Kick-off memo: low pneumatic vibration isolation table

Our customers run microscopes, probers and small interferometers in ordinary buildings, where footsteps and machinery shake the floor and blur the result. They need a low table with a top that floats on air. We expect to build 100 a year, at a middle price.

What it must do:
- Carry an instrument of up to 200 kg, with feet inside 600 x 750 mm. Its centre of gravity may lie 250 mm above the surface and 75 mm off centre in both directions.
- Pass no more than 15% of the floor's motion at 10 Hz, vertically and sideways, from a bare top to full load.
- Return by itself to its set height within 0.5 mm after the load changes.
- Keep the work surface at most 680 mm above the floor in use.
- Stand firm on floors up to 8 mm out of level from corner to corner.
- Roll through a door 850 mm clear, pushed by two people with the instrument off and the top locked. Total mass at most 300 kg.
- Survive regular wiping with isopropanol.

What it connects to:
- Dry, clean compressed air at 0.4 to 0.7 MPa through tube of 6 mm outside diameter. Nothing may fail if the full 0.7 MPa reaches it.
- No electrical supply at the table.
- Rooms from 5 to 40 °C.

We are a general equipment builder. We machine, cut and form sheet and plate, weld, paint and assemble. Regular suppliers cover castings, forgings, moulded plastics and rubber, extrusions, springs, heat treatment, plating and standard pneumatics.

## Design

**What 15% at 10 Hz asks for**

An undamped mount passes 1/((10/f)² − 1) of the floor's motion at 10 Hz. That is 15% at a resonance f of 3.6 Hz. Damping lets more through, so I aim below 3 Hz, in both directions and at any load.

I rate the table for 250 kg. The floating top comes to about 169 kg, so four springs carry between 1.66 and 4.11 kN.

**Four springs, three height valves**

The springs stand at 550 x 680 mm centres under the corners of a 750 x 900 mm top. The 750 mm side goes through the door.

A valve at each corner looks natural, but four heights over-define a plane. One diagonal pair could take the load while the other vents. I use three valves: each front spring has its own, and the back left valve feeds both rear springs.

The rear pair then shares one pressure and, with the top level, bears no side-to-side moment, so the front pair takes all of it. With 200 kg placed 75 mm off both ways, the worst front spring carries 414 + 1962 × (0.25 + 75/1360 + 75/550) = 1280 N. Over 5,700 mm² that is 0.22 MPa. The regulator is set to 0.35 MPa, which leaves pressure to fill with.

**The vertical spring**

Each spring is a piston in a rolling diaphragm, with a cylinder bore of 94 mm and a piston tapering down from 79.5 mm. The chamber holds about 0.89 litre. Its air stiffness is 1.4pA²/V, with p the absolute pressure:
- At 250 kg: 14.4 N/mm under 105 kg, or 1.9 Hz.
- Bare: 8.9 N/mm under 42 kg, or 2.3 Hz. I estimate 2.6 Hz once the taper, diaphragm and valves add their share.

A surge tank of 0.65 litre damps the bounce through a capillary, 1.0 mm bore by 60 mm. A plain orifice loses its effect as the motion shrinks. Laminar flow in a capillary does not.

The tank hangs inside the leg. Standing on the same leg, its 79 mm would lift the surface from 612 to 691 mm, over the limit.

**Sideways: a pendulum inside the piston**

Rubber shear pads would be simple. Pads that give 3.6 Hz at 369 kg give 5.3 Hz under the bare top, which passes about 40%.

Instead, a 16 mm load rod reaches down a deep well in each piston and stands on its floor, 131 mm below the diaphragm's fold at float height. The piston rocks in the fold and the top swings. With a rod crown of 80 mm radius, the frequency is √(g(131 + 80)/131²)/2π = 1.75 Hz, whatever the mass.

The crown rolls on its seat at a contact pressure of about 830 MPa under 1.4 kN, so rod foot and seat are hardened. Silicone oil in the well damps the sway. Studs in 18 mm holes stop it at 4 mm each way.

**A stiff top within 300 kg**

A solid slab is the obvious top. I use a 22 mm steel plate with a cross-shaped box 150 mm deep under it, which leaves the corners free for the springs. Along the table the pair has more than 20 times the bending stiffness of the plate alone. A slab to match would be over 60 mm thick and weigh over 318 kg by itself.

The box is 2 mm sheet with a 1.5 mm floor, held by 32 M6 screws. Rubber pads on the floor panels damp their ringing. A 4 mm stainless 430 sheet covers the plate and takes the wiping.

**Sensing height without holding the top**

A lever on each valve follows a sprung nylon tip under the top. The paddle is bevelled to lie level at float height, so sway is not read as height. At that height one rubber pad shuts both the supply seat and the hollow stem that vents the spring. Supply passes a 0.5 mm jet, and small errors vent through a 0.2 mm bore, so corrections near the set height are slow and should not hunt.

**Locked down with 0.7 MPa inside**

With every stop nut in place, each piston pushes 5,800 mm² × 0.7 MPa = 4.1 kN against two stop lugs. At the root of a bare lug, 2.03 kN × 51 mm on a section of 32 x 10 mm gives 194 MPa. I estimate a local peak near 270 MPa, so lugs and barrel are S355.

A forgotten stop nut is worse. The rear springs fill together, so one rear lug left alone could have to hold 4 × 2.03 − 1.66/2 = 7.3 kN. A bare lug would then peak near 270 × 7.3/2.03 = 970 MPa, over the 355 MPa of S355. So a rib, 10 mm thick and 35 mm high, ties each lug to the barrel's flange above it:
- At the barrel, lug and rib have a section modulus of 4,360 mm³, and 7.3 kN × 51 mm gives 85 MPa.
- Beyond the rib, 7.3 kN × 12 mm on the lug alone gives 164 MPa.
- Lug and flange, 46 mm apart, pass the moment on as 7.3 × 51/46 = 8.1 kN each way. I estimate a local peak near 300 MPa in the barrel's wall at the lug.

**Frame and floor**

Legs of 150 mm square tube and beams of 100 x 150 mm are welded into one frame. Four castors carry it through the door. Four M16 feet then take over, with 12 mm of working travel beyond first contact.

**Making a hundred a year**

A hundred tables need 400 spring units, so all four springs are built from the same parts.
- Plates are laser cut, tubes sawn, and the housings welded airtight. The flange's seal face is milled after welding.
- The tops of the four legs are faced together, so that the springs start in one plane.
- Piston, cup, well and rings are turned from 6061. Most of the small valve parts are turned from bar.
- The diaphragm needs its own tools: a form for its polyester weave, and a mould that presses nitrile onto it. Its rims need beads that can be clamped.

Castors, feet, filter regulator, gauge, push-in fittings, capillary tube, O-rings and screws are bought.

**Order of assembly**

1. Weld and paint the frame; fit castors and feet.
2. Weld, leak-test and paint the spring housings; fit baffle and capillary.
3. Build each piston, diaphragm and clamp as a cartridge, screw it onto its housing and bolt the unit to its leg.
4. Fit the valves. Fill the wells with oil, then lower in the load plates with their rods.
5. Fit the regulator and tubes.
6. Lower the top on eye bolts, screw it from below and lay the face sheet.
7. Apply air, set the heights, vent and lock.

**Check against the memo**

- 200 kg, 75 mm off centre: met, at 0.22 MPa in the worst spring against 0.35 MPa at the regulator.
- Feet inside 600 x 750: met. The face screws stand 4.6 mm proud, but leave 688 mm clear between them.
- Centre of gravity at 250 mm: to be tested. With 200 kg aboard, the floating mass is centred about 177 mm above the springs. I estimate stability on the air alone up to 220 mm, so taller instruments have little margin.
- 15% at 10 Hz: to be tested. I estimate at most 9% vertically and 8% sideways.
- Height within 0.5 mm: to be tested; estimated at 0.2 mm.
- Surface at most 680 mm: met, at 612 mm with the feet at the end of their working travel.
- Floor 8 mm out of level: met for reach, with 12 mm of travel. The feet have fixed bases, so their grip on a sloping floor is to be tested.
- Door of 850 mm: met, at 750 mm. Whether two people push it easily is to be tested.
- Mass at most 300 kg: met, at 271 kg by adding up the pieces.
- Air connection and no electricity: met. The inlet elbow takes 6 mm tube, the regulator's 0.35 MPa lies below the lowest supply of 0.4 MPa, and nothing on the table is electrical.
- Full 0.7 MPa: to be tested, with one rear stop nut left in place. Its ribbed lug then holds 7.3 kN at an estimated peak of 300 MPa, under the 355 MPa of S355.
- 5 to 40 °C: to be tested. The oil damps about twice as strongly cold as hot.
- Isopropanol: met by the stainless face; the painted edges below it are to be tested.
- Middle price: not costed. Bought parts and shop hours have to be priced before release.

Trade-offs, the first still open:
- At its own resonance the table amplifies the floor's motion, by an estimated 5 to 6 times. Footsteps come at about 2 Hz, close to it. We must ask the customers how much their floors move there; if it is too much, the capillary and the oil have to damp more, within the 15% at 10 Hz.
- The oil wells are open, so the table ships upright.

**Pinched fingers and forgotten stop nuts**

The gap under the floating top closes as air is lost. Between load plate and clamp ring it is 10 mm at float height and 16 mm at the upper stop, enough for a fingertip. A band of 1.5 mm sheet, 18 mm deep, is folded round each ring and welded under the load plate before plating. It stands 5 mm clear of the ring, for 4 mm of sway. Studs and height adjusters lie outside it, so nuts and valves stay within reach.

There is no relief valve, so the stop nuts must be freed before the pressure is raised. Someone will forget one, and the ribs on the lugs are there for that day.

Two weak spots I do not accept as they stand. Under each valve lever a gap closes from about 16 to 5 mm as the top comes down, so the springs must be vented before anyone reaches in. A cover must keep fingers out there too; its clearance for the sway and the access to the adjuster have to be worked out. It is not in the model below yet, and it holds up the release. The same goes for a guard at the stop nuts: as the top rises, the gap between a freed nut and its lug closes from 18 mm to 8 mm at float height, and to 2 mm at the upper stop.

design.py (build123d, millimetres) builds the pieces and their assembly, and ends with product, the parts list, where each made piece names the folder of its shop programs. Its other words: bodies: what moves as one, the first standing still; joins: how the copies of a body hold; joints: a tree, each at 0 in the pose drawn; stops: copies that meet at the end of a range; loops: pins that close a linkage; followers: pushed along until they touch; springs: their two ends; order: each copy with the way it comes from, and how far; show: about six seconds of the product at work; slings: cloth or cord fast to two bodies; carries: the load of its use; yearly: how many are made in a year; spec: the ratings, loads, sizes and flows of such a product; drives: what moves each axis; tools: tool points with their payload; harnesses: wires and cables with their ends, holds and runs, cut to length; fills: oil, gas, sand, potting or vacuum in a vessel, not drawn. Part 1 of 4:

FILE: design.py
"""Low pneumatic vibration isolation table: a steel top floats on four rolling-diaphragm air springs, levelled by three lever valves."""

from math import cos, pi, radians, sin, sqrt, tan

from build123d import *


# Top
TOP_W, TOP_D, HEIGHT = 750, 900, 590
TOP_CORNER_R = 10
FACE_T, PLATE_T = 4, 22
PLATE_Z = HEIGHT - FACE_T - PLATE_T
FACE_SCREW, FACE_SCREW_X, FACE_SCREW_Y = 6, 350, 400
FACE_THREAD_L = 11
FACE_SCREWS = [(x, y) for x in (FACE_SCREW_X, -FACE_SCREW_X) for y in (-FACE_SCREW_Y, 0, FACE_SCREW_Y)]
EYE_THREAD, EYE_PITCH_X, EYE_PITCH_Y = 12, 560, 400  # holes for lifting eyes, under the face sheet
BOX_W, BOX_D, BOX_ARM, BOX_H = 740, 890, 320, 150  # the cross-shaped box under the plate
BOX_WEB_L = 350  # the webs begin the long arms' walls, which keeps those within the brake's reach
BOX_LONG_ARM, BOX_SHORT_ARM = (BOX_D - BOX_WEB_L) / 2, (BOX_W - BOX_ARM) / 2
BOX_Z = PLATE_Z - BOX_H
BOX_WALL, BOX_BEND_R, BOX_FLOOR_T = 2, 2, 1.5
BOX_INSIDE = BOX_ARM - 2 * BOX_WALL
BOX_RIB_HOLE, BOX_RIB_HOLE_PITCH, VENT_D = 80, 140, 6
RAIL_L, RAIL_W, RAIL_T, RAIL_SCREW_PITCH = 140, 20, 6, 110  # tapped bars inside the box's rim
BOX_SCREW, BOX_SCREW_SINK = 6, 8  # the box's screws lie under the face sheet
DAMPER_L, DAMPER_W, DAMPER_T = 240, 150, 2  # keeps each floor panel from ringing

# Frame
LEG_X, LEG_Y = 275, 340
LEG, LEG_R = 150, 12
LEG_WALL = 4
FOOT_PLATE, FOOT_PLATE_T, FOOT_PLATE_Z = 170, 12, 86
PAD, PAD_R = 200, 5  # cap plates, base plates and load plates
PAD_BOLT_PITCH, BASE_SCREW, TOP_SCREW = 178, 8, 6
CAP_T, CAP_Z = 10, 372
CAP_WINDOW = 140
LEG_Z = FOOT_PLATE_Z + FOOT_PLATE_T
BEAM_W, BEAM_H, BEAM_R, BEAM_Z = 100, 150, 7, 146
BEAM_WALL = 3
BEAM_MID = BEAM_Z + BEAM_H / 2
END_BEAM_L, SIDE_BEAM_L = 2 * LEG_X - LEG, 2 * LEG_Y - LEG
FRONT_Y = -LEG_Y - BEAM_W / 2
INNER_X, INNER_Y = LEG_X - BEAM_W / 2, LEG_Y - BEAM_W / 2
NAMEPLATE_W, NAMEPLATE_H, NAMEPLATE_T, NAMEPLATE_R = 56, 34, 0.5, 1.5
NAMEPLATE_X, NAMEPLATE_Z = -163, 179

# Castors and levelling feet
CASTOR_H, CASTOR_TRAIL, CASTOR_INSET = 132, 40, 10
CASTOR_PLATE_L, CASTOR_PLATE_W, CASTOR_PLATE_T, CASTOR_PLATE_R = 100, 80, 4, 9
CASTOR_BOLT, CASTOR_BOLT_L, CASTOR_BOLT_W = 8, 80, 60
CASTOR_PAD_L, CASTOR_PAD_T = 108, 8  # longer than the castor's plate, so that its threads stay clear of the welds
CASTOR_BAR = BEAM_Z - CASTOR_H - CASTOR_PAD_T  # two square bars, welded across the beam, carry the pad
CASTOR_BAR_L = BEAM_W - 2 * BEAM_R  # they lead the castor's load into both walls of the beam
UPPER_RACE_RADII, LOWER_RACE_RADII, RACE_H = (28, 32), (25.5, 28), 18
KING_PIN, KING_HEAD_RADII, KING_HEAD_H, RUNNING_GAP = 12, (7, 10), 3, 0.1
FORK_W, FORK_T, FORK_TAIL, FORK_LIP, FORK_NOSE_H, FORK_EYE = 62, 3, 45, 8, 20, 14
FORK_CROWN_R, FORK_TAIL_R, FORK_EYE_R = 5, 6, 12
WHEEL_D, WHEEL_W, TREAD_CROWN, TREAD_EDGE_R = 100, 48, 2.5, 5
RIM_D, RIM_T, HUB_D, HUB_W, WHEEL_RIBS, WHEEL_RIB_T, WHEEL_DISH = 84, 4, 34, 46, 8, 3, 18
AXLE_D, AXLE_HEX, AXLE_HEAD, AXLE_NUT, AXLE_END = 10, 16, 6.5, 8, 11
AXLE_Z = WHEEL_D / 2 - CASTOR_H
CASTOR_HEADINGS = (-24, -55, -50, -50)  # where each wheel trails: front, right, back, left
FOOT_D, FOOT_T, FOOT_CONE_D, FOOT_CONE_H, FOOT_RAISED = 50, 10, 30, 4, 20
FOOT_THREAD, FOOT_HEX, FOOT_HEX_TOP, FOOT_H = 16, 24, 24, 124
FOOT_BOSS_D, FOOT_BOSS_T = 36, 8  # lengthens the foot's thread inside the leg

# Air spring housing
BASE_T = 10
BASE_Z = CAP_Z + CAP_T
DECK_Z = BASE_Z + BASE_T
BARREL_D = 110
BARREL_WALL = 5  # bears the stop lugs with the top locked down at the highest supply
BARREL_BORE = BARREL_D - 2 * BARREL_WALL
FLANGE_D, FLANGE_T, FLANGE_Z = 180, 12, 523
FLANGE_FLATS, FLANGE_SCREW, FLANGE_SCREWS, FLANGE_BOLT_R = 156, 8, 4, 82
REGISTER_D, REGISTER_H, REGISTER_PLAY = 104, 3, 0.2  # centres the roof ring in the flange
REGISTER_DEPTH = REGISTER_H + 1
TANK_D, TANK_WALL, TANK_H, TANK_FLOOR_T = 110, 3.5, 75, 4  # the surge tank hangs under the base plate, inside the leg
TANK_Z = BASE_Z - TANK_H
TANK_MOUTH = 64  # the tank is blasted, washed and painted through it
BAFFLE_D, BAFFLE_T, GASKET_T, GASKET_GAP = 90, 5, 1, 0.8  # parts the spring chamber from the surge tank, and comes out through the barrel
BAFFLE_Z = DECK_Z + GASKET_GAP
BAFFLE_SCREW, BAFFLE_SCREWS, BAFFLE_SCREW_R = 5, 4, 39
ORIFICE_X, ORIFICE_Y = 19, -19
CAPILLARY_D, CAPILLARY_BORE, CAPILLARY_L = 1.6, 1, 60  # its laminar flow damps the bounce, however small
JET_THREAD, JET_HEX, JET_HEAD, JET_L, JET_BORE = 6, 10, 5, 7, 1.65
RESTRICTOR_THREAD, RESTRICTOR_L, RESTRICTOR_HEAD_D, RESTRICTOR_HEAD = 5, 7, 7.5, 3.5
RESTRICTOR_BORE, RESTRICTOR_WAY, RESTRICTOR_WAY_L, RESTRICTOR_SLOT_W, RESTRICTOR_SLOT_H = 0.8, 2, 6.5, 1.5, 1.5
LUG_W, LUG_T, LUG_Z, LUG_END, LUG_CORNER_R = 32, 10, 478, 18, 10
LUG_RIB_T, LUG_RIB_FOOT, LUG_RIB_HEAD, LUG_RIB_SNIPE = 10, 12, 30, 5  # ties a lug to the flange, so that one lug alone can hold the rear springs; foot and head end this far short of the stud's axis
STUD_OFFSET, STUD_D, STUD_L = 75, 10, 115
STUD_PROUD, STUD_NUT_HOLE = 5, 24  # a nut on top of the load plate locks each stud; a socket reaches it through the top plate
STUD_TOP = PLATE_Z + STUD_PROUD
STUD_R = STUD_OFFSET * sqrt(2)
LUG_ANGLES = (45, 225)
PORT_ANGLE, PORT_Z, SOCKET_FACE_R = 135, 461, 62
SOCKET_D, SOCKET_SPIGOT, SOCKET_PLAY, SOCKET_L = 20, 16, 0.2, 20
STOP_NUT_D, STOP_NUT_T, STOP_NUT_CHAMFER = 32, 8, 1
STOP_NUT_RUN = 18  # from locked for transport to free
STROKE, FLOAT, SWAY = 16, 10, 4

# Air spring cartridge
ROOF_Z = FLANGE_Z + FLANGE_T
ROOF_T, ROOF_BORE, ROOF_EDGE_R = 8, 86, 1.5
CLAMP_Z = ROOF_Z + ROOF_T
LOAD_T = 8
LOAD_Z = PLATE_Z - LOAD_T
SPRING_GUARD_T, SPRING_GUARD_H, SPRING_GUARD_GAP, SPRING_GUARD_BEND_R = 1.5, 18, 5, 2  # deeper than the stroke, and clear of the clamp ring by more than the sway
CLAMP_T = LOAD_Z - CLAMP_Z
CLAMP_SCREW, CLAMP_SCREW_R, CLAMP_SCREWS, CLAMP_SCREW_SINK = 5, 74, 8, 8
CLAMP_SCREW_START = 180 / CLAMP_SCREWS
SEAL_BORE, SEAL_CORD, SEAL_GROOVE_W, SEAL_GROOVE_H = 130, 3, 4, 2.3
SEAL_GROOVE_D = SEAL_BORE + 2 * SEAL_CORD
CYLINDER_D, PISTON_D, PISTON_TAPER = 94, 79.5, 8  # the taper stiffens a spring in step with its load, which steadies a tall payload
RECESS_D, RECESS_H, CLAMP_NOSE_D, CLAMP_LIP_R = 120, 4, 110, 2  # the roof ring's recess takes the diaphragm's rim and centres the clamp ring
DIAPHRAGM_T, DIAPHRAGM_GAP, DIAPHRAGM_D, DIAPHRAGM_HOLE, FABRIC_T = 1, 0.8, 119, 52, 0.25
BEAD, BEAD_GAP, BEAD_GROOVE_W = 3, 2.4, 4.5  # the beads on both edges of the diaphragm, free and clamped
BEAD_GROOVE_D, BEAD_GROOVE_H = DIAPHRAGM_HOLE + BEAD + BEAD_GROOVE_W, BEAD_GAP - DIAPHRAGM_T
PISTON_Z, PISTON_H, PISTON_EDGE_R, PISTON_SPIGOT, PISTON_SPIGOT_H = 510, 38, 4, 48, 2
PISTON_BORE, PISTON_FLOOR = 50, 16
SPANNER_HOLE_D, SPANNER_HOLE_DEPTH, SPANNER_HOLE_PITCH = 6.2, 8, 64  # a face spanner with pins of 6 holds the piston while the well is tightened or undone
DOWEL_D, DOWEL_L, DOWEL_X, DOWEL_PROUD, DOWEL_PRESS_D, DOWEL_SLIP_D = 3, 10, 20.5, 3.5, 2.98, 3.2  # keeps the limit cup from turning on the diaphragm, ISO 2338 3 m6
DOWEL_PRESS_L, DOWEL_SLIP_L = 8, 4
PISTON_FOOT_R = PISTON_D / 2 - PISTON_H * tan(radians(PISTON_TAPER))
DIAPHRAGM_RIM = CLAMP_Z - RECESS_H - PISTON_Z
FOLD_Z = CLAMP_Z - RECESS_H + DIAPHRAGM_T + CLAMP_LIP_R  # the piston rocks about the middle of the diaphragm's fold
CUP_D, CUP_BORE, CUP_FLOOR, CUP_HOLE, CUP_CHAMFER = 94, 73, 8, 34, 2
CUP_Z = PISTON_Z - DIAPHRAGM_T - CUP_FLOOR
CUP_H = ROOF_Z - REGISTER_H - STROKE - CUP_Z
CUP_NOTCH_W, CUP_NOTCH_H = 10, 2  # air passes here at the upper stop
ROD_D, ROD_L, ROD_CROWN_R, ROD_SCREW, ROD_THREAD_L = 16, 150, 80, 8, 15  # carries the top far below the fold, so that it sways like a pendulum
ROD_Z = LOAD_Z - ROD_L
ROD_SEAT_D, ROD_SEAT_T, ROD_POCKET, ROD_POCKET_H = 16.4, 3, 16.5, 9.5
WELL_D, WELL_BORE, WELL_FLOOR, WELL_THREAD, WELL_THREAD_L = 32, 25, 3.5, 32, 17.5  # M32 x 1.5
WELL_COLLAR_D, WELL_COLLAR_H, WELL_FLATS, WELL_NECK_H, WELL_PLAY = 40, 8, 36, 6.5, 0.1
WELL_DEPTH = CUP_Z - ROD_Z + ROD_SEAT_T
WELL_SEAL_BORE, WELL_SEAL_Z, CORD, GROOVE_W, GROOVE_H, SEAL_LEAD, SEAL_LEAD_ANGLE = 31, 3.5, 1.5, 2, 1.2, 0.4, 20  # the well's O-ring and its lead-in
OIL_LITRES, OIL_CST = 0.024, 30000  # the silicone oil round the rod damps the sway, and stands 30 under the well's mouth

# Levelling valve: heights from the base plate, the lever points along +x
VALVE_X, VALVE_Y = 45, -79
VALVE_D, VALVE_H = 36, 49
VALVE_FOOT_L, VALVE_FOOT_W, VALVE_FOOT_T, VALVE_CORNER_R = 64, 40, 5, 2
VALVE_SCREW, VALVE_SCREW_X, VALVE_SCREW_Y = 4, 26, 13
VALVE_SCREWS = [(side * VALVE_SCREW_X, side * VALVE_SCREW_Y) for side in (1, -1)]
VALVE_SPIGOT_D, VALVE_SPIGOT_Z = 28, 3  # centres the body in its foot
SUPPLY_Z, DELIVERY_Z, VALVE_PORT_FACE, SPOT_FACE_D = 40, 23, 17, 14
VALVE_PORT_DEPTH, AIRWAY_X, AIRWAY_D = 12, 7, 3  # the airway leads from the supply port down to the gallery
METER_Z, METER_D, METER_WAY, METER_WAY_L = 20.5, 0.5, 1.5, 2  # the jet between the throat and the delivery port
EXHAUST_Z, EXHAUST_D = 25.5, 2.5
CAP_THREAD, CAP_HEAD_D, CAP_RECESS_D, CAP_HEAD_Z, CAP_HEAD_T = 24, 33, 34, 2.5, 2.3  # M24 x 1
CAP_FLOOR_Z, CAP_THREAD_TOP, CAP_TOP, CAP_PIN_D, CAP_PIN_DEPTH, CAP_PIN_PITCH = 1.5, 10, 15.5, 3, 2.5, 18
CHAMBER_TOP, GALLERY_D, CAP_PLAY, CAP_SEAL_BORE, CAP_SEAL_Z = 11.5, 20, 0.1, 17, 13.5  # the cap's O-ring shuts the gallery
SEAT_Z, SEAT_D, THROAT_D, SEAT_GROOVE_W, SEAT_H, SEAT_ROOT_R = 16.5, 2.7, 2, 5, 0.6, 0.5  # a groove in the gallery's ceiling leaves the seat standing as a lip
POPPET_D, POPPET_L, POPPET_BORE, POPPET_PAD_D, POPPET_PAD_T = 7, 4, 7.3, 5, 0.5
SPRING_SEAT_D, SPRING_SEAT_H, POPPET_POCKET_L = 5.2, 0.6, 3  # for both ends of the poppet's spring
PLUNGER_D, PLUNGER_L, PLUNGER_PLAY, BORE_FLOOR_Z, SKIRT_BORE, SKIRT_L = 8, 28, 0.06, 23, 6.4, 11  # the bore only guides the plunger, and holds no pressure
BALL_R, PLUNGER_NOSE_L, PLUNGER_CONE_L = 2, 4.2, 1.2
PLUNGER_RISE, OVERTRAVEL = 8.5, 2.8  # the overtravel lets the top settle with the adjuster at its longest; the lever lands on the body before the plunger bottoms
WIPER_D, WIPER_BORE, WIPER_T, WIPER_GROOVE_D, WIPER_GROOVE_W, WIPER_Z = 11, 7.7, 0.5, 11.2, 0.6, 47.4  # keeps dust out of the bore and grease in it
STEM_D, STEM_BORE, STEM_SOCKET, STEM_SOCKET_L, STEM_VENT_D, STEM_VENT_Z = 1.6, 0.2, 1.65, 8, 0.5, 25  # its fine bore vents small errors without hunting
STEM_NOSE_D, STEM_NOSE_L, STEM_EDGE_R, STEM_TAPER_L = 1, 4, 0.1, 1.2  # 1.4 over the shut position the taper leaves the O-ring, and vents fast
STEM_SEAL_BORE, STEM_SEAL_CORD, STEM_SEAL_SEAT_D, STEM_SEAL_SEAT_H = 1.5, 1, 3.3, 1.3
GLAND_D, GLAND_T, GLAND_BORE, GLAND_SPIGOT, GLAND_L = 7.9, 1, 1.9, 4.5, 4
PIVOT_X, PIVOT_Z, PIVOT_D = -15, 58, 4
PIVOT_PRESS_D, PIVOT_RUN_D = 3.98, 4.1  # reamed for the pin, ISO 2338 4 m6
PIVOT_BASE_D, PIVOT_BASE_T, PIVOT_BASE_X = 38, 2, -6
TONGUE_W, TONGUE_L, TONGUE_R, TONGUE_PLAY = 6, 7, 3, 0.2  # bears a sideways knock on the paddle
PIVOT_SCREW, PIVOT_SCREW_X, PIVOT_SCREW_Y = 3, -10, 10
PIVOT_SCREWS = [(PIVOT_SCREW_X, side * PIVOT_SCREW_Y) for side in (1, -1)]
PIVOT_SCREW_DEPTH = 7
LEVER_W, LEVER_T, LEVER_TAIL, LEVER_ARM, PADDLE_D = 12, 8, 22, 26, 22
LEVER_SLOT_L, PADDLE_BLEND_R = 19, 4
LEVER_RANGE = (-8.6, 31.4)  # from the valve's body to the pivot's base
FLOAT_ANGLE = 23.5  # the lever's slope at the float height; the paddle's end is bevelled by as much, so that it lies level under the tip
LEVER_FLAT_D, LEVER_FLAT_X, LEVER_FLAT_Z = 6, 15.5, 3.5  # a spot face under the lever, from the pivot; it too lies level then, so the plunger bears no side load
BALL_Z = LEVER_FLAT_Z - BALL_R
FLOAT_RISE = BALL_Z - (BALL_Z + PIVOT_X * sin(radians(FLOAT_ANGLE))) / cos(radians(FLOAT_ANGLE))  # of the plunger and the poppet
PLUNGER_SHUT_Z = PIVOT_Z + LEVER_FLAT_Z - PLUNGER_L
STEM_L = PLUNGER_SHUT_Z + SKIRT_L + STEM_SOCKET_L - SEAT_Z
PLUNGER_Z, STEM_Z = PLUNGER_SHUT_Z - FLOAT_RISE, SEAT_Z - FLOAT_RISE
POPPET_Z, PLUNGER_SPRING_Z = STEM_Z - POPPET_PAD_T - POPPET_L, BORE_FLOOR_Z + GLAND_T
PLUNGER_SPRING = {"wire": 0.6, "outer": 6, "active_coils": 13, "free_length": 31, "fitted_length": round(PLUNGER_Z + SKIRT_L - PLUNGER_SPRING_Z, 2)}  # 5.8 N when shut
POPPET_SPRING = {"wire": 0.3, "outer": 4.8, "active_coils": 8, "free_length": 18, "fitted_length": round(POPPET_Z + POPPET_POCKET_L - CAP_FLOOR_Z, 2)}

# Height adjuster
ADJUSTER_X = PIVOT_X + LEVER_ARM
SLEEVE_D, SLEEVE_L = 16, 42
SLEEVE_Z = LOAD_Z - SLEEVE_L
ADJUSTER_THREAD, ADJUSTER_HEX, ADJUSTER_HEX_T, ADJUSTER_NECK, ADJUSTER_NECK_L = 10, 16, 5, 8, 11
ADJUSTER_ENGAGED, SLEEVE_THREAD_L, ADJUSTER_RANGE = 13, 19, 3
SLEEVE_STUD, SLEEVE_STUD_L, SLEEVE_STUD_PROUD, SLEEVE_STUD_DEPTH = 10, 20, 7.5, 15  # the sleeve screws into the load plate from below
SLEEVE_FLATS, SLEEVE_FLATS_L, SLEEVE_FLATS_Z = 13, 10, 18  # a spanner tightens it here, below the spring guard, and holds it while the lock nut is worked
TIP_D, TIP_H, TIP_RIM, TIP_R, TIP_FLANK = 20, 26, 3, 3, 20
TIP_GUIDE_L, TIP_STEM, TIP_STEM_L, TIP_PLAY = 7.5, 4, 19, 0.2  # the tip slides on the screw's neck at its top, and on the stem near its nose
TIP_SEAT_DEPTH, TIP_STEM_DEPTH = 16, 21.5
TIP_TRAVEL, TIP_SAG, TIP_PIN_Z = 3, 0.7, 22
SPRING_PIN_D, SPRING_PIN_L, SPRING_PIN_WALL, SPRING_PIN_CHAMFER, SPRING_PIN_SLOT = 2, 16, 0.4, 0.45, 0.24  # ISO 8752
TIP_EYE_D, TIP_EYE_Z = SPRING_PIN_D + TIP_TRAVEL, TIP_PIN_Z - TIP_H - TIP_SAG + TIP_TRAVEL / 2  # the hole across the neck, in which the tip's pin travels
TIP_SPRING = {"wire": 0.8, "outer": 7.2, "active_coils": 3, "free_length": 9.4, "fitted_length": TIP_SEAT_DEPTH - TIP_GUIDE_L}
TIP_Z = DECK_Z + PIVOT_Z + LEVER_T / 2
ADJUSTER_Z = TIP_Z + TIP_H
ADJUSTER_L = SLEEVE_Z + ADJUSTER_ENGAGED - ADJUSTER_Z
SLEEVE_AT = (VALVE_X + ADJUSTER_X, VALVE_Y)

# Filter regulator: heights from the axis of its ports
REG_STANDOFF, REG_Z = 32, 231
REG_W, REG_CORNER_R, REG_BOTTOM, REG_TOP, REG_PORT_FACE, REG_BOSS_D, REG_BOSS_H = 38, 1.5, -9, 12, 20, 17, 2
REG_FLANGE_T, REG_NOTCH, REG_NOTCH_H = 8, 8, 9  # the corners are cut away at both ends of the bonnet's screws
BONNET_TOP, BONNET_SHOULDER, BONNET_THREAD, BONNET_END, BONNET_SCREW_PITCH = 20, 23, 30, 40, 31
BONNET_PITCH, BONNET_TURNS, BONNET_GROOVE_R = 2, 3, 0.6
BONNET_SCREW, BONNET_SCREW_L, BONNET_SCREW_HEAD = 4, 16, (7, 2.6)  # pan head after JIS B 1111
KNOB_D, KNOB_Z, KNOB_H, KNOB_EDGE_R = 29.5, 41, 35, 1.5
KNOB_STEM, KNOB_ROOF = 22, 3
KNOB_FLATS, KNOB_SIDES, KNOB_BAND, KNOB_DISH_RADII, KNOB_DISH_H, KNOB_TURN = 28, 8, 4, (5, 7), 1, -20
PANEL_NUT_D, PANEL_NUT_AF, PANEL_NUT_SIDES, PANEL_NUT_T, PANEL_NUT_CHAMFER = 43, 41, 8, 6.5, 1.5
BOWL_RADII, BOWL_H, BOWL_EDGE_R, BOWL_COLLAR_D, BOWL_COLLAR_H = (15.5, 16.5), 68, 5, 35, 8
BOWL_BORE, BOWL_DEPTH = 26, 62
DRAIN_D, DRAIN_H, DRAIN_SPOUT_D, DRAIN_SPOUT_H = 10, 6, 6, 11
BRACKET_T, BRACKET_W, BRACKET_H, BRACKET_NOSE_R, BRACKET_CORNER_R, BRACKET_BORE = 3, 55, 26, 19, 4, 30.5
BRACKET_SCREW, BRACKET_SCREW_PITCH, BRACKET_SCREW_Z, BRACKET_SLOT_L, BRACKET_SLOT_W = 5, 30, 20, 12.5, 5.5
RIVET_NUT_D, RIVET_NUT_HEAD_D, RIVET_NUT_HEAD_T, RIVET_NUT_L = 7, 10, 1, 9.8  # M5, as set in the beam's wall
RIVET_NUT_NECK, RIVET_NUT_THREAD_L, RIVET_NUT_COLLAR_D, RIVET_NUT_COLLAR_T = 5.6, 5.5, 9.5, 1.3
BRACKET_DEPTH = REG_STANDOFF - RIVET_NUT_HEAD_T
BRACKET_HOLE_Z = REG_Z + BONNET_SHOULDER + BRACKET_SCREW_Z - BEAM_MID
GAUGE_D, GAUGE_NECK, GAUGE_DEPTH, BEZEL_D, BEZEL_H = 41, 13, 23, 45, 3
GAUGE_WALL, GAUGE_SQUARE, GAUGE_SQUARE_H, GAUGE_BORE = 1, 12, 8, 2
BEZEL_TEETH, BEZEL_TOOTH, WINDOW_D, WINDOW_T, WINDOW_SUNK = 100, 0.7, 37, 1.5, 0.5
DIAL_D, DIAL_T, DIAL_H = 36, 0.5, 4
DIAL_Z = GAUGE_NECK + GAUGE_DEPTH - DIAL_H
SCALE_R, TICKS = 17, ((21, 2, 0.25), (6, 4, 0.5))  # the short and the long ticks: count, length, width
POINTER_L, POINTER_TIP_W, POINTER_TAIL, POINTER_TAIL_W, POINTER_T, POINTER_Z = 16, 0.4, 8, 3, 0.5, 0.7
POINTER_HUB_D, POINTER_HUB_H, ARBOR_D = 5, 1.8, 1.5
GAUGE_ZERO, GAUGE_SWEEP = 190, 200

# Air fittings and tube
TUBE_D, TUBE_BORE = 6, 4
R18, R18_PITCH, R14, R14_PITCH = 9.73, 0.907, 13.16, 1.337  # taper pipe threads R 1/8 and R 1/4, ISO 7-1
FITTING_D, FITTING_NECK, FITTING_GRIP, COLLAR_D, COLLAR_H = 13, 10, 13, 12, 3
FITTING_SCREWED_IN, GAUGE_SCREWED_IN, REG_PORT_DEPTH, ELBOW_SPIGOT = 5, 6, 8, 7
PORT_THREAD_L, PORT_DEPTH = 10.5, 12.5  # Rp 1/8, ISO 7-1, with 8 of full thread for the R 1/8 fittings
STUD_H, STUD_HEX, STUD_HEX_H = {R18: 7, R14: 9}, {R18: 10, R14: 14}, 4.5
KNEE_D, KNEE_BORE, KNEE_TOP, KNEE_R = 10.5, 4.5, 5.5, 4
CONNECTOR_HEX_Z, CONNECTOR_HEX_H = 2, 10
ELBOW_H, ELBOW_REACH, UNION_REACH, TEE_REACH, CONNECTOR_H = 12, 23, 19, 23, 17
TEE_T, TEE_EYE, TEE_SCREW, TEE_Z, FRONT_TEE_XS = 14, 9, 3, 182, (40, -110)
TEE_HOLE_Z = TEE_Z - TEE_EYE - BEAM_MID
TIE_MOUNT, TIE_MOUNT_T, TIE_MOUNT_H, TIE_PITCH, TIE_Z = 20, 2, 5, 185, 186
TIE_BRIDGE_L, TIE_BRIDGE_W, TIE_SLOT_W, TIE_SLOT_H = 10, 7, 4, 1.6
GUARD_TIE_X, GUARD_TIE_Y, GUARD_TIE_TURN = -195, 395, -30  # on the rear valve's base plate
DROP_TIE_X, DROP_TIE_Z, DROP_TIE_TURN = -12, 272, -70  # on the rear beam
SPRING_ELBOW_TURN, VALVE_ELBOW_TURN, INLET_ELBOW_TURN, OUTLET_ELBOW_TURN = 63, 35, -38, 170
UNION_X, UNION_Y, UNION_Z, UNION_TURN = -78, -37, 412, -59
TUBE_OFF_WALL = TIE_MOUNT_H + TUBE_D / 2

# Standard threads and heads
PITCH = {3: 0.5, 4: 0.7, 5: 0.8, 6: 1, 8: 1.25, 10: 1.5, 12: 1.75, 16: 2, CAP_THREAD: 1, WELL_THREAD: 1.5, R18: R18_PITCH, R14: R14_PITCH}
TAP_DRILL = {3: 2.5, 4: 3.3, 5: 4.2, 6: 5, 8: 6.8, 10: 8.5, 12: 10.2, 16: 14, CAP_THREAD: 23, WELL_THREAD: 30.5, R18: 8.6}
RELIEF = {5: (3.7, 2), 6: (4.4, 2), 10: (7.7, 3), CAP_THREAD: (22.4, 2), WELL_THREAD: (29.7, 3)}  # diameter after DIN 76, and width
INNER_RELIEF_D = CAP_THREAD + 0.4
EDGE, FINE_EDGE = 0.5, 0.25  # chamfers
CLEAR = {3: 3.4, 4: 4.5, 5: 5.5, 6: 6.6, 8: 9}
COUNTERBORE = {5: 10, 6: 11}
CAP_HEAD = {3: (5.5, 2.5), 4: (7, 3), 5: (8.5, 4), 6: (10, 5), 8: (13, 6)}
PAN_HEAD = {3: (5.6, 2.4), 5: (9.5, 3.7), 6: (12, 4.6)}
SUNK_HEAD, SUNK_KEY = 2.24, {8: 5}
SUNK_BELOW = 0.2
COUNTERSINK = {d: SUNK_HEAD * d + 2 * SUNK_BELOW for d in SUNK_KEY}
THIN_NUT = {10: (16, 5), 16: (24, 8)}
WASHER, WASHER_T = {4: (9, 4.3), 8: (16, 8.4)}, {4: 0.8, 8: 1.6}
LOCK_WASHER_D, LOCK_WASHER_T = 12.7, 2  # M8, DIN 7980
HEX_HEAD = {8: (13, 5.3)}

UP = (Align.CENTER, Align.CENTER, Align.MIN)
DOWN = (Align.CENTER, Align.CENTER, Align.MAX)


def drilled(d, depth):
    """A blind hole with the drill's point, down from the current locations."""
    Cylinder(d / 2, depth, align=DOWN, mode=Mode.SUBTRACT)
    with Locations((0, 0, -depth)):
        Cone(0, d / 2, d / 2 / tan(radians(59)), align=DOWN, mode=Mode.SUBTRACT)


def tapped(d, depth):
    """A blind tapped hole, drilled three pitches deeper than its thread."""
    Cylinder(d / 2, depth, align=DOWN, mode=Mode.SUBTRACT)
    drilled(TAP_DRILL[d], depth + 3 * PITCH[d])


def threaded(d, length):
    """A male thread, down from a shoulder at the current locations, with its relief and its lead."""
    (relief_d, relief_w), lead = RELIEF[d], 0.7 * PITCH[d]
    Cylinder(relief_d / 2, relief_w, align=DOWN)
    with Locations((0, 0, -relief_w)):
        Cylinder(d / 2, length - relief_w - lead, align=DOWN)
    with Locations((0, 0, -length)):
        Cone(d / 2 - lead, d / 2, lead, align=UP)


def seal_lead(d):
    """Leads an O-ring into a bore, up from the current locations."""
    Cone(d / 2 + SEAL_LEAD, d / 2, SEAL_LEAD / tan(radians(SEAL_LEAD_ANGLE)), align=UP, mode=Mode.SUBTRACT)


def rims(part, z):
    """The round edges at height z, from the smallest to the largest."""
    return part.edges().filter_by(GeomType.CIRCLE).filter_by_position(Axis.Z, z - 0.01, z + 0.01).sort_by(SortBy.RADIUS)


def square(pitch_x, pitch_y):
    return [(sx * pitch_x / 2, sy * pitch_y / 2) for sx, sy in ((1, -1), (1, 1), (-1, 1), (-1, -1))]


# ---------------------------------------------------------------- top


def box_cell(turn, inner, outer):
    """The middle of an arm's floor, and the top of the rail on each of its three walls and on the partition at its root."""
    arm, middle, side = Rot(0, 0, turn), (inner + outer) / 2, (BOX_INSIDE - RAIL_W) / 2
    across = [arm * Pos(x, 0) * Rot(0, 0, 90) for x in (outer - BOX_WALL - RAIL_W / 2, side)]
    return arm * Pos(middle, 0) * Rot(0, 0, 90), [arm * Pos(middle, -side), arm * Pos(middle, side), *across]


BOX_CELLS = [box_cell(turn, BOX_ARM / 2, length / 2) for turn, length in ((-90, BOX_D), (90, BOX_D), (0, BOX_W), (180, BOX_W))]
RAILS = [rail for _, rails in BOX_CELLS for rail in rails]
BOX_SCREWS = [rail * hole for rail in RAILS for hole in GridLocations(RAIL_SCREW_PITCH, 0, 2, 1)]


def make_face_sheet():
    with BuildPart() as sheet:
        with BuildSketch():
            RectangleRounded(TOP_W, TOP_D, TOP_CORNER_R)
            with Locations(*FACE_SCREWS):
                Circle(CLEAR[FACE_SCREW] / 2, mode=Mode.SUBTRACT)
        extrude(amount=FACE_T)
    return sheet.part


def make_top_plate():
    with BuildPart() as plate:
        Box(TOP_W, TOP_D, PLATE_T, align=UP)
        chamfer(plate.edges().group_by(Axis.Z)[0], EDGE)  # where hands grip it
        with BuildSketch():
            RectangleRounded(TOP_W, TOP_D, TOP_CORNER_R)
        extrude(amount=PLATE_T, mode=Mode.INTERSECT)
        with Locations(*STUDS):
            Hole(STUD_NUT_HOLE / 2)
        with Locations(Plane.XY.offset(PLATE_T)), Locations(*FACE_SCREWS):
            tapped(FACE_SCREW, FACE_THREAD_L)
        with GridLocations(2 * LEG_X, 2 * LEG_Y, 2, 2), GridLocations(PAD_BOLT_PITCH, PAD_BOLT_PITCH, 2, 2):
            Hole(TOP_SCREW / 2)
        with GridLocations(EYE_PITCH_X, EYE_PITCH_Y, 2, 2):
            Hole(EYE_THREAD / 2)
        with Locations((0, 0, PLATE_T)), Locations(*BOX_SCREWS):
            CounterBoreHole(CLEAR[BOX_SCREW] / 2, COUNTERBORE[BOX_SCREW] / 2, BOX_SCREW_SINK)
    return plate.part


def box_arm(length):
    """Three walls of one arm of the box, bent as a U that opens toward -x."""
    with BuildPart() as arm:
        with BuildSketch():
            RectangleRounded(2 * length, BOX_ARM, BOX_BEND_R + BOX_WALL)
            RectangleRounded(2 * (length - BOX_WALL), BOX_INSIDE, BOX_BEND_R, mode=Mode.SUBTRACT)
            split(bisect_by=Plane.YZ)
        extrude(amount=BOX_H)
    return arm.part


def make_box_long_arm():
    return box_arm(BOX_LONG_ARM)


def make_box_short_arm():
    return box_arm(BOX_SHORT_ARM)


def box_partition(length):
    """Two webs and two ribs stand on the floor round the middle of the box and carry the arms' walls across"""
    with BuildPart() as partition:
        with BuildSketch():
            Rectangle(length, BOX_H)
            with Locations((0, -BOX_H / 2)):
                Rectangle(BOX_INSIDE, 2 * BOX_FLOOR_T, mode=Mode.SUBTRACT)
            with GridLocations(BOX_RIB_HOLE_PITCH, 0, 2, 1):
                Circle(BOX_RIB_HOLE / 2, mode=Mode.SUBTRACT)
        extrude(amount=BOX_WALL)
    return partition.part


def make_box_web():
    return box_partition(BOX_WEB_L)


def make_box_rib():
    return box_partition(BOX_INSIDE)


def make_box_floor():
    """Lies flush inside the walls."""
    with BuildPart() as floor:
        with BuildSketch():
            RectangleRounded(BOX_W - 2 * BOX_WALL, BOX_INSIDE, BOX_BEND_R)
            RectangleRounded(BOX_INSIDE, BOX_D - 2 * BOX_WALL, BOX_BEND_R)
            with Locations((0, (DAMPER_W + BOX_INSIDE) / 4)):
                Circle(VENT_D / 2, mode=Mode.SUBTRACT)
        extrude(amount=BOX_FLOOR_T)
    return floor.part


def make_box_rail():
    with BuildPart() as rail:
        Box(RAIL_L, RAIL_W, RAIL_T)
        with GridLocations(RAIL_SCREW_PITCH, 0, 2, 1):
            Hole(BOX_SCREW / 2)
    return rail.part


def make_damping_pad():
    with BuildPart() as pad:
        with BuildSketch():
            RectangleRounded(DAMPER_L, DAMPER_W, PAD_R)
        extrude(amount=DAMPER_T)
    return pad.part


# ---------------------------------------------------------------- frame


def make_leg():
    with BuildPart() as leg:
        with BuildSketch():
            RectangleRounded(LEG, LEG, LEG_R)
            RectangleRounded(LEG - 2 * LEG_WALL, LEG - 2 * LEG_WALL, LEG_R - LEG_WALL, mode=Mode.SUBTRACT)
        extrude(amount=CAP_Z - LEG_Z)
        for inward in ((-1, 0, 0), (0, 1, 0)):  # each beam vents into the leg
            with Locations(Plane((0, 0, BEAM_MID - LEG_Z), z_dir=inward)):
                Cylinder(VENT_D / 2, LEG, align=UP, mode=Mode.SUBTRACT)
    return leg.part


def beam(length):
    with BuildPart() as tube:
        with BuildSketch(Plane.YZ):
            RectangleRounded(BEAM_W, BEAM_H, BEAM_R)
            RectangleRounded(BEAM_W - 2 * BEAM_WALL, BEAM_H - 2 * BEAM_WALL, BEAM_R - BEAM_WALL, mode=Mode.SUBTRACT)
        extrude(amount=length / 2, both=True)
    return tube.part


def make_side_beam():
    return beam(SIDE_BEAM_L)


def make_rear_beam():
    tube = beam(END_BEAM_L)
    with BuildPart() as rear:
        add(tube)
        with BuildSketch(Plane.XZ):  # for the tee
            with Locations((0, TEE_HOLE_Z)):
                Circle(TEE_SCREW / 2)
        extrude(amount=BEAM_W, mode=Mode.SUBTRACT)
    return rear.part


def make_front_beam():
    tube = beam(END_BEAM_L)
    with BuildPart() as front:
        add(tube)
        with BuildSketch(Plane.XZ):  # for the tees
            with Locations(*[(x, TEE_HOLE_Z) for x in FRONT_TEE_XS]):
                Circle(TEE_SCREW / 2)
        extrude(amount=-BEAM_W, mode=Mode.SUBTRACT)
        with BuildSketch(Plane.XZ):  # for the regulator's bracket
            with Locations((0, BRACKET_HOLE_Z)), GridLocations(BRACKET_SCREW_PITCH, 0, 2, 1):
                Circle(RIVET_NUT_D / 2)
        extrude(amount=BEAM_W, mode=Mode.SUBTRACT)
    return front.part


def make_foot_plate():
    with BuildPart() as plate:
        with BuildSketch():
            RectangleRounded(FOOT_PLATE, FOOT_PLATE, PAD_R)
        extrude(amount=FOOT_PLATE_T)
        Hole(FOOT_THREAD / 2)
    return plate.part


def make_foot_boss():
    return disc(FOOT_BOSS_D, FOOT_THREAD, FOOT_BOSS_T)


def make_cap_plate():
    with BuildPart() as plate:
        with BuildSketch():
            RectangleRounded(PAD, PAD, PAD_R)
            RectangleRounded(CAP_WINDOW, CAP_WINDOW, LEG_R, mode=Mode.SUBTRACT)
        extrude(amount=CAP_T)
        with GridLocations(PAD_BOLT_PITCH, PAD_BOLT_PITCH, 2, 2):
            Hole(BASE_SCREW / 2)
    return plate.part


def make_castor_pad():
    with BuildPart() as pad:
        with BuildSketch():
            Rectangle(CASTOR_PAD_L, CASTOR_PLATE_W)
        extrude(amount=CASTOR_PAD_T)
        with GridLocations(CASTOR_BOLT_L, CASTOR_BOLT_W, 2, 2):
            Hole(CASTOR_BOLT / 2)
    return pad.part


def make_castor_bar():
    with BuildPart() as bar:
        with BuildSketch(Plane.XZ):
            Rectangle(CASTOR_BAR, CASTOR_BAR)
        extrude(amount=CASTOR_BAR_L / 2, both=True)
    return bar.part


def make_nameplate():
    with BuildPart() as plate:
        with BuildSketch():
            RectangleRounded(NAMEPLATE_W, NAMEPLATE_H, NAMEPLATE_R)
        extrude(amount=NAMEPLATE_T)
    return plate.part


def make_castor_plate():
    under_crown = CASTOR_PLATE_T + RACE_H + FORK_T + RUNNING_GAP
    with BuildPart() as plate:
        with BuildSketch():
            RectangleRounded(CASTOR_PLATE_L, CASTOR_PLATE_W, CASTOR_PLATE_R)
            with GridLocations(CASTOR_BOLT_L, CASTOR_BOLT_W, 2, 2):
                Circle(CLEAR[CASTOR_BOLT] / 2, mode=Mode.SUBTRACT)
        extrude(amount=-CASTOR_PLATE_T)
        with Locations((0, 0, -CASTOR_PLATE_T)):  # upper ball race
            Cone(*UPPER_RACE_RADII, RACE_H / 2, align=DOWN)
        Cylinder(KING_PIN / 2, under_crown, align=DOWN)
        with Locations((0, 0, -under_crown)):  # the king pin is riveted under the fork
            Cone(*KING_HEAD_RADII, KING_HEAD_H, align=DOWN)
    return plate.part


def make_castor_fork():
    crown, nose, back = -CASTOR_PLATE_T - RACE_H, FORK_W / 2, CASTOR_TRAIL + FORK_EYE
    with BuildPart() as fork:
        with BuildSketch(Plane.XY.offset(crown)):
            with Locations((-back, 0)):
                SlotCenterToCenter(2 * back, FORK_W)
        extrude(amount=-CASTOR_H)
        fillet(fork.edges().group_by(Axis.Z)[-1], FORK_CROWN_R)
        with BuildSketch(Plane.XY.offset(crown - FORK_T)):
            with Locations((-back, 0)):
                SlotCenterToCenter(2 * back, FORK_W - 2 * FORK_T)
        extrude(amount=-CASTOR_H, mode=Mode.SUBTRACT)
        with Locations((FORK_T / 2 - FORK_TAIL, 0, crown - FORK_T)):  # the crown's tail is turned down
            Box(FORK_T, FORK_W - 2 * FORK_T, FORK_LIP - FORK_T, align=DOWN)
        with BuildSketch(Plane.XZ) as side:
            Polygon((nose + 1, crown + 1), (-FORK_TAIL, crown + 1), (-FORK_TAIL, crown - 2 * FORK_LIP), (-back, AXLE_Z - FORK_EYE),
                    (FORK_EYE - CASTOR_TRAIL, AXLE_Z - FORK_EYE), (nose + 1, crown - FORK_NOSE_H), align=None)
            fillet(side.vertices().group_by(Axis.Y)[0], FORK_EYE_R)
            fillet(side.vertices().sort_by_distance((-FORK_TAIL, crown, 0))[0], FORK_TAIL_R)
        extrude(amount=FORK_W, both=True, mode=Mode.INTERSECT)
        with Locations((0, 0, crown)):  # lower ball race
            Cone(*LOWER_RACE_RADII, RACE_H / 2, align=UP)
            Cylinder(KING_PIN / 2 + RUNNING_GAP, 2 * RACE_H, mode=Mode.SUBTRACT)
        with Locations(Location((-CASTOR_TRAIL, FORK_W / 2, AXLE_Z), (90, 0, 0))):
            Cylinder(AXLE_D / 2, FORK_W + AXLE_END, align=UP)
        for way, height in ((1, AXLE_HEAD), (-1, AXLE_NUT)):  # the axle bolt's head and nut
            with BuildSketch(Plane((-CASTOR_TRAIL, way * FORK_W / 2, AXLE_Z), (1, 0, 0), (0, way, 0))):
                RegularPolygon(AXLE_HEX / 2, 6, major_radius=False)
            extrude(amount=height)
    return fork.part


def make_castor_wheel():
    with BuildPart() as wheel:
        Cylinder(RIM_D / 2, WHEEL_W)
        with Locations((0, 0, WHEEL_W / 2), (0, 0, -WHEEL_W / 2)):
            Cylinder(RIM_D / 2 - RIM_T, 2 * WHEEL_DISH, mode=Mode.SUBTRACT)
        with PolarLocations(0, WHEEL_RIBS // 2, angular_range=180):
            Box(RIM_D - RIM_T, WHEEL_RIB_T, 2 * WHEEL_DISH)
        Cylinder(HUB_D / 2, HUB_W)
        Cylinder(AXLE_D, FORK_W - 2 * FORK_T - 4 * RUNNING_GAP)
        Hole(AXLE_D / 2 + RUNNING_GAP)
    return wheel.part


def make_castor_tyre():
    shoulder, side = WHEEL_D / 2 - TREAD_CROWN, WHEEL_W / 2
    with BuildPart() as tyre:
        with BuildSketch(Plane.XZ) as section:
            with BuildLine():
                ThreePointArc((shoulder, -side), (WHEEL_D / 2, 0), (shoulder, side))
                Polyline((shoulder, side), (RIM_D / 2, side), (RIM_D / 2, -side), (shoulder, -side))
            make_face()
            fillet(section.vertices().group_by(Axis.X)[-1], TREAD_EDGE_R)
        revolve(axis=Axis.Z)
    return tyre.part


def make_levelling_foot():
    with BuildPart() as foot:
        Cylinder(FOOT_THREAD / 2, FOOT_H, align=UP)
        chamfer(rims(foot, FOOT_H), PITCH[FOOT_THREAD] / 2)
        Cylinder(FOOT_D / 2, FOOT_T, align=UP)
        with Locations((0, 0, FOOT_T)):
            Cone(FOOT_D / 2, FOOT_CONE_D / 2, FOOT_CONE_H, align=UP)
        with BuildSketch(Plane.XY.offset(FOOT_T)):
            RegularPolygon(FOOT_HEX / 2, 6, major_radius=False)
        extrude(amount=FOOT_HEX_TOP - FOOT_T)
    return foot.part


# ---------------------------------------------------------------- air spring


def make_base_plate():
    with BuildPart() as plate:
        with BuildSketch():
            RectangleRounded(PAD, PAD, PAD_R)
        extrude(amount=BASE_T)
        with GridLocations(PAD_BOLT_PITCH, PAD_BOLT_PITCH, 2, 2):
            Hole(CLEAR[BASE_SCREW] / 2)
        with Locations((VALVE_X, VALVE_Y)), Locations(*VALVE_SCREWS):  # every plate can take a valve
            Hole(VALVE_SCREW / 2)
        Hole(TANK_MOUTH / 2)
        with PolarLocations(BAFFLE_SCREW_R, BAFFLE_SCREWS):
            Hole(BAFFLE_SCREW / 2)
    return plate.part


def make_surge_tank():
    return disc(TANK_D, TANK_D - 2 * TANK_WALL, TANK_H)


def make_tank_floor():
    """It leaves half the tube's end free for the weld."""
    with BuildPart() as floor:
        Cylinder((TANK_D - TANK_WALL) / 2, TANK_FLOOR_T, align=UP)
    return floor.part


def make_barrel():
    with BuildPart() as barrel:
        with BuildSketch():
            Circle(BARREL_D / 2)
            Circle(BARREL_BORE / 2, mode=Mode.SUBTRACT)
        extrude(amount=FLANGE_Z - DECK_Z)
        with Locations(Location((0, 0, PORT_Z - DECK_Z), (0, 90, 0))):
            Cylinder(SOCKET_SPIGOT / 2, BARREL_D, align=UP, mode=Mode.SUBTRACT)
    return barrel.part


def flats():
    """Four flats clear the stop studs and the height adjuster."""
    Box(FLANGE_FLATS, FLANGE_FLATS, FLANGE_D, rotation=(0, 0, 45), mode=Mode.INTERSECT)


def make_barrel_flange():
    with BuildPart() as flange:
        Cylinder(FLANGE_D / 2, FLANGE_T, align=UP)
        flats()
        with Locations((0, 0, FLANGE_T)):
            CounterBoreHole(BARREL_BORE / 2, REGISTER_D / 2, REGISTER_DEPTH)
        with PolarLocations(FLANGE_BOLT_R, FLANGE_SCREWS):
            Hole(CLEAR[FLANGE_SCREW] / 2)
    return flange.part


def make_baffle():
    with BuildPart() as baffle:
        Cylinder(BAFFLE_D / 2, BAFFLE_T, align=UP)
        with Locations((ORIFICE_X, ORIFICE_Y)):
            Hole(JET_THREAD / 2)
        with PolarLocations(BAFFLE_SCREW_R, BAFFLE_SCREWS):
            Hole(CLEAR[BAFFLE_SCREW] / 2)
    return baffle.part


def make_baffle_gasket():
    with BuildPart() as gasket:
        Cylinder(BAFFLE_D / 2, GASKET_T, align=UP)
        Hole(TANK_MOUTH / 2)
        with PolarLocations(BAFFLE_SCREW_R, BAFFLE_SCREWS):
            Hole(CLEAR[BAFFLE_SCREW] / 2)
    return gasket.part

def make_stop_lug():
    """Its origin is the stud's hole; its root is cut to the barrel."""
    with BuildPart() as lug:
        with BuildSketch():
            with Locations(((LUG_END - STUD_R) / 2, 0)):
                RectangleRounded(STUD_R + LUG_END, LUG_W, LUG_CORNER_R)
            with Locations((-STUD_R, 0)):
                Circle(BARREL_D / 2, mode=Mode.SUBTRACT)
            Circle(STUD_D / 2 + SWAY, mode=Mode.SUBTRACT)
        extrude(amount=LUG_T)
    return lug.part


def make_lug_rib():
    """Stands on a stop lug, under the barrel's flange. Its origin is the stud's axis; its root is cut to the barrel, and its corners clear the welds."""
    root, height = BARREL_D / 2 - STUD_R, FLANGE_Z - LUG_Z - LUG_T
    with BuildPart() as rib:
        with BuildSketch(Plane.XZ):
            Polygon((root + LUG_RIB_SNIPE, 0), (-LUG_RIB_FOOT, 0), (-LUG_RIB_HEAD, height), (root + LUG_RIB_SNIPE, height),
                    (root - 1, height - LUG_RIB_SNIPE - 1), (root - 1, LUG_RIB_SNIPE + 1), align=None)
        extrude(amount=LUG_RIB_T / 2, both=True)
        with Locations((-STUD_R, 0, 0)):
            Cylinder(BARREL_D / 2, height, align=UP, mode=Mode.SUBTRACT)
    return rib.part


def make_port_socket():
    with BuildPart() as socket:
        Cylinder(SOCKET_D / 2, SOCKET_FACE_R - BARREL_D / 2, align=DOWN)
        Cylinder((SOCKET_SPIGOT - SOCKET_PLAY) / 2, SOCKET_L, align=DOWN)
        chamfer(socket.edges().group_by(Axis.Z)[0] + socket.edges().group_by(Axis.Z)[-1], EDGE)
        Cylinder(R18 / 2, PORT_THREAD_L, align=DOWN, mode=Mode.SUBTRACT)  # Rp 1/8, ISO 7-1
        Cylinder(TAP_DRILL[R18] / 2, PORT_DEPTH, align=DOWN, mode=Mode.SUBTRACT)  # the restrictor seats on its floor
        Hole(RESTRICTOR_THREAD / 2)
    return socket.part


def hexagon(across, height):
    """A length of hexagon bar whose corners are turned off at both ends."""
    corner = across / sqrt(3)
    with BuildPart() as bar:
        Cylinder(corner + EDGE, height, align=UP)
        chamfer(bar.edges().filter_by(GeomType.CIRCLE), (corner + EDGE - across / 2 - 0.1) * tan(radians(30)), angle=60,
                reference=bar.faces().filter_by(GeomType.CYLINDER)[0])
        with BuildSketch():
            RegularPolygon(corner, 6)
        extrude(amount=height, mode=Mode.INTERSECT)
    return bar.part


def make_damping_orifice():
    """A hollow screw that carries the capillary."""
    head = hexagon(JET_HEX, JET_HEAD)
    with BuildPart() as jet:
        add(head)
        threaded(JET_THREAD, JET_L)
        Hole(JET_BORE / 2)
    return jet.part


def make_feed_restrictor():
    """A slotted screw with a drilled jet."""
    with BuildPart() as jet:
        Cylinder(RESTRICTOR_HEAD_D / 2, RESTRICTOR_HEAD, align=UP)
        chamfer(jet.edges().group_by(Axis.Z)[-1], EDGE)
        threaded(RESTRICTOR_THREAD, RESTRICTOR_L)
        with Locations((0, 0, RESTRICTOR_HEAD)):
            Box(2 * RESTRICTOR_HEAD_D, RESTRICTOR_SLOT_W, RESTRICTOR_SLOT_H, align=DOWN, mode=Mode.SUBTRACT)
        with Locations(Location((0, 0, -RESTRICTOR_L), (180, 0, 0))):
            drilled(RESTRICTOR_WAY, RESTRICTOR_WAY_L)
        Hole(RESTRICTOR_BORE / 2)
    return jet.part


def make_capillary():
    return disc(CAPILLARY_D, CAPILLARY_BORE, CAPILLARY_L)


def make_roof_ring():
    """Its origin is the face that lies on the barrel's flange. The limit cup meets its spigot."""
    with BuildPart() as ring:
        Cylinder(FLANGE_D / 2, ROOF_T, align=UP)
        Cylinder((REGISTER_D - REGISTER_PLAY) / 2, REGISTER_H, align=DOWN)
        with Locations((0, 0, ROOF_T)):
            CounterBoreHole(ROOF_BORE / 2, RECESS_D / 2, RECESS_H)
        chamfer(rims(ring, -REGISTER_H) + rims(ring, ROOF_T)[:1], EDGE)
        fillet(rims(ring, ROOF_T - RECESS_H)[0], ROOF_EDGE_R)
        with BuildSketch():
            Circle(SEAL_GROOVE_D / 2)
            Circle(SEAL_GROOVE_D / 2 - SEAL_GROOVE_W, mode=Mode.SUBTRACT)
        extrude(amount=SEAL_GROOVE_H, mode=Mode.SUBTRACT)
        flats()
        with PolarLocations(FLANGE_BOLT_R, FLANGE_SCREWS):
            Hole(CLEAR[FLANGE_SCREW] / 2)
        with PolarLocations(CLAMP_SCREW_R, CLAMP_SCREWS, CLAMP_SCREW_START):
            Hole(CLAMP_SCREW / 2)
    return ring.part


def make_clamp_ring():
    """Its origin is the face that lies on the roof ring. Its nose clamps the diaphragm, the step behind the nose squeezes the bead."""
    with BuildPart() as ring:
        Cylinder(FLANGE_D / 2, CLAMP_T, align=UP)
        Cylinder((RECESS_D - REGISTER_PLAY) / 2, RECESS_H - BEAD_GAP, align=DOWN)
        Cylinder(CLAMP_NOSE_D / 2, RECESS_H - DIAPHRAGM_GAP, align=DOWN)
        Hole(CYLINDER_D / 2)
        fillet(rims(ring, DIAPHRAGM_GAP - RECESS_H)[0], CLAMP_LIP_R)
        fillet(rims(ring, DIAPHRAGM_GAP - RECESS_H)[-1], EDGE)
        chamfer(rims(ring, CLAMP_T)[0], EDGE)
        flats()
        with PolarLocations(FLANGE_BOLT_R, FLANGE_SCREWS):
            Hole(FLANGE_SCREW / 2)
        with Locations((0, 0, CLAMP_T)), PolarLocations(CLAMP_SCREW_R, CLAMP_SCREWS, CLAMP_SCREW_START):
            CounterBoreHole(CLEAR[CLAMP_SCREW] / 2, COUNTERBORE[CLAMP_SCREW] / 2, CLAMP_SCREW_SINK)
    return ring.part


def fold_section(t, inner, outer):
    """A layer t thick under the diaphragm's outer face, between two diameters."""
    bore, fold_z, taper = CYLINDER_D / 2, FOLD_Z - PISTON_Z, radians(PISTON_TAPER)
    corner, rim = PISTON_FOOT_R - PISTON_EDGE_R * tan(radians(45 - PISTON_TAPER / 2)), fold_z - CLAMP_LIP_R
    fold_r = ((bore - PISTON_FOOT_R) * cos(taper) - fold_z * sin(taper)) / (1 + cos(taper))
    with BuildSketch(Plane.XZ) as section:
        with BuildLine():
            Polyline((corner, -t), (inner / 2, -t), (inner / 2, 0), (corner, 0))
            for side in (0, t):
                edge = CenterArc((corner, PISTON_EDGE_R), PISTON_EDGE_R + side, 270, 90 - PISTON_TAPER)
                fold = CenterArc((bore - fold_r, fold_z), fold_r - side, 0, 180 - PISTON_TAPER)
                Line(edge @ 1, fold @ 1)
                CenterArc((bore + CLAMP_LIP_R, fold_z), CLAMP_LIP_R + side, 180, 90)
            Polyline((bore + CLAMP_LIP_R, rim - t), (outer / 2, rim - t), (outer / 2, rim), (bore + CLAMP_LIP_R, rim))
        make_face()
    return section.sketch


def make_diaphragm_fabric():
    """One ply of woven polyester bears the pressure. It lies on the side away from the air, and ends inside both beads"""
    section = fold_section(FABRIC_T, DIAPHRAGM_HOLE + BEAD, DIAPHRAGM_D - BEAD)
    with BuildPart() as fabric:
        revolve(section, Axis.Z)
    return fabric.part


def make_diaphragm():
    """Moulded onto its fabric with its fold, as it lies with the piston down; its origin is the piston's underside."""
    section, fabric = fold_section(DIAPHRAGM_T, DIAPHRAGM_HOLE, DIAPHRAGM_D), make_diaphragm_fabric()
    with BuildPart() as diaphragm:
        revolve(section, Axis.Z)
        with BuildSketch(Plane.XZ):
            with Locations(((DIAPHRAGM_D - BEAD) / 2, DIAPHRAGM_RIM + BEAD / 2), ((DIAPHRAGM_HOLE + BEAD) / 2, BEAD / 2 - DIAPHRAGM_T)):
                Rectangle(BEAD, BEAD / 2, align=(Align.CENTER, Align.MAX))
                Circle(BEAD / 2)
        revolve(axis=Axis.Z)
        add(fabric, mode=Mode.SUBTRACT)
    return diaphragm.part
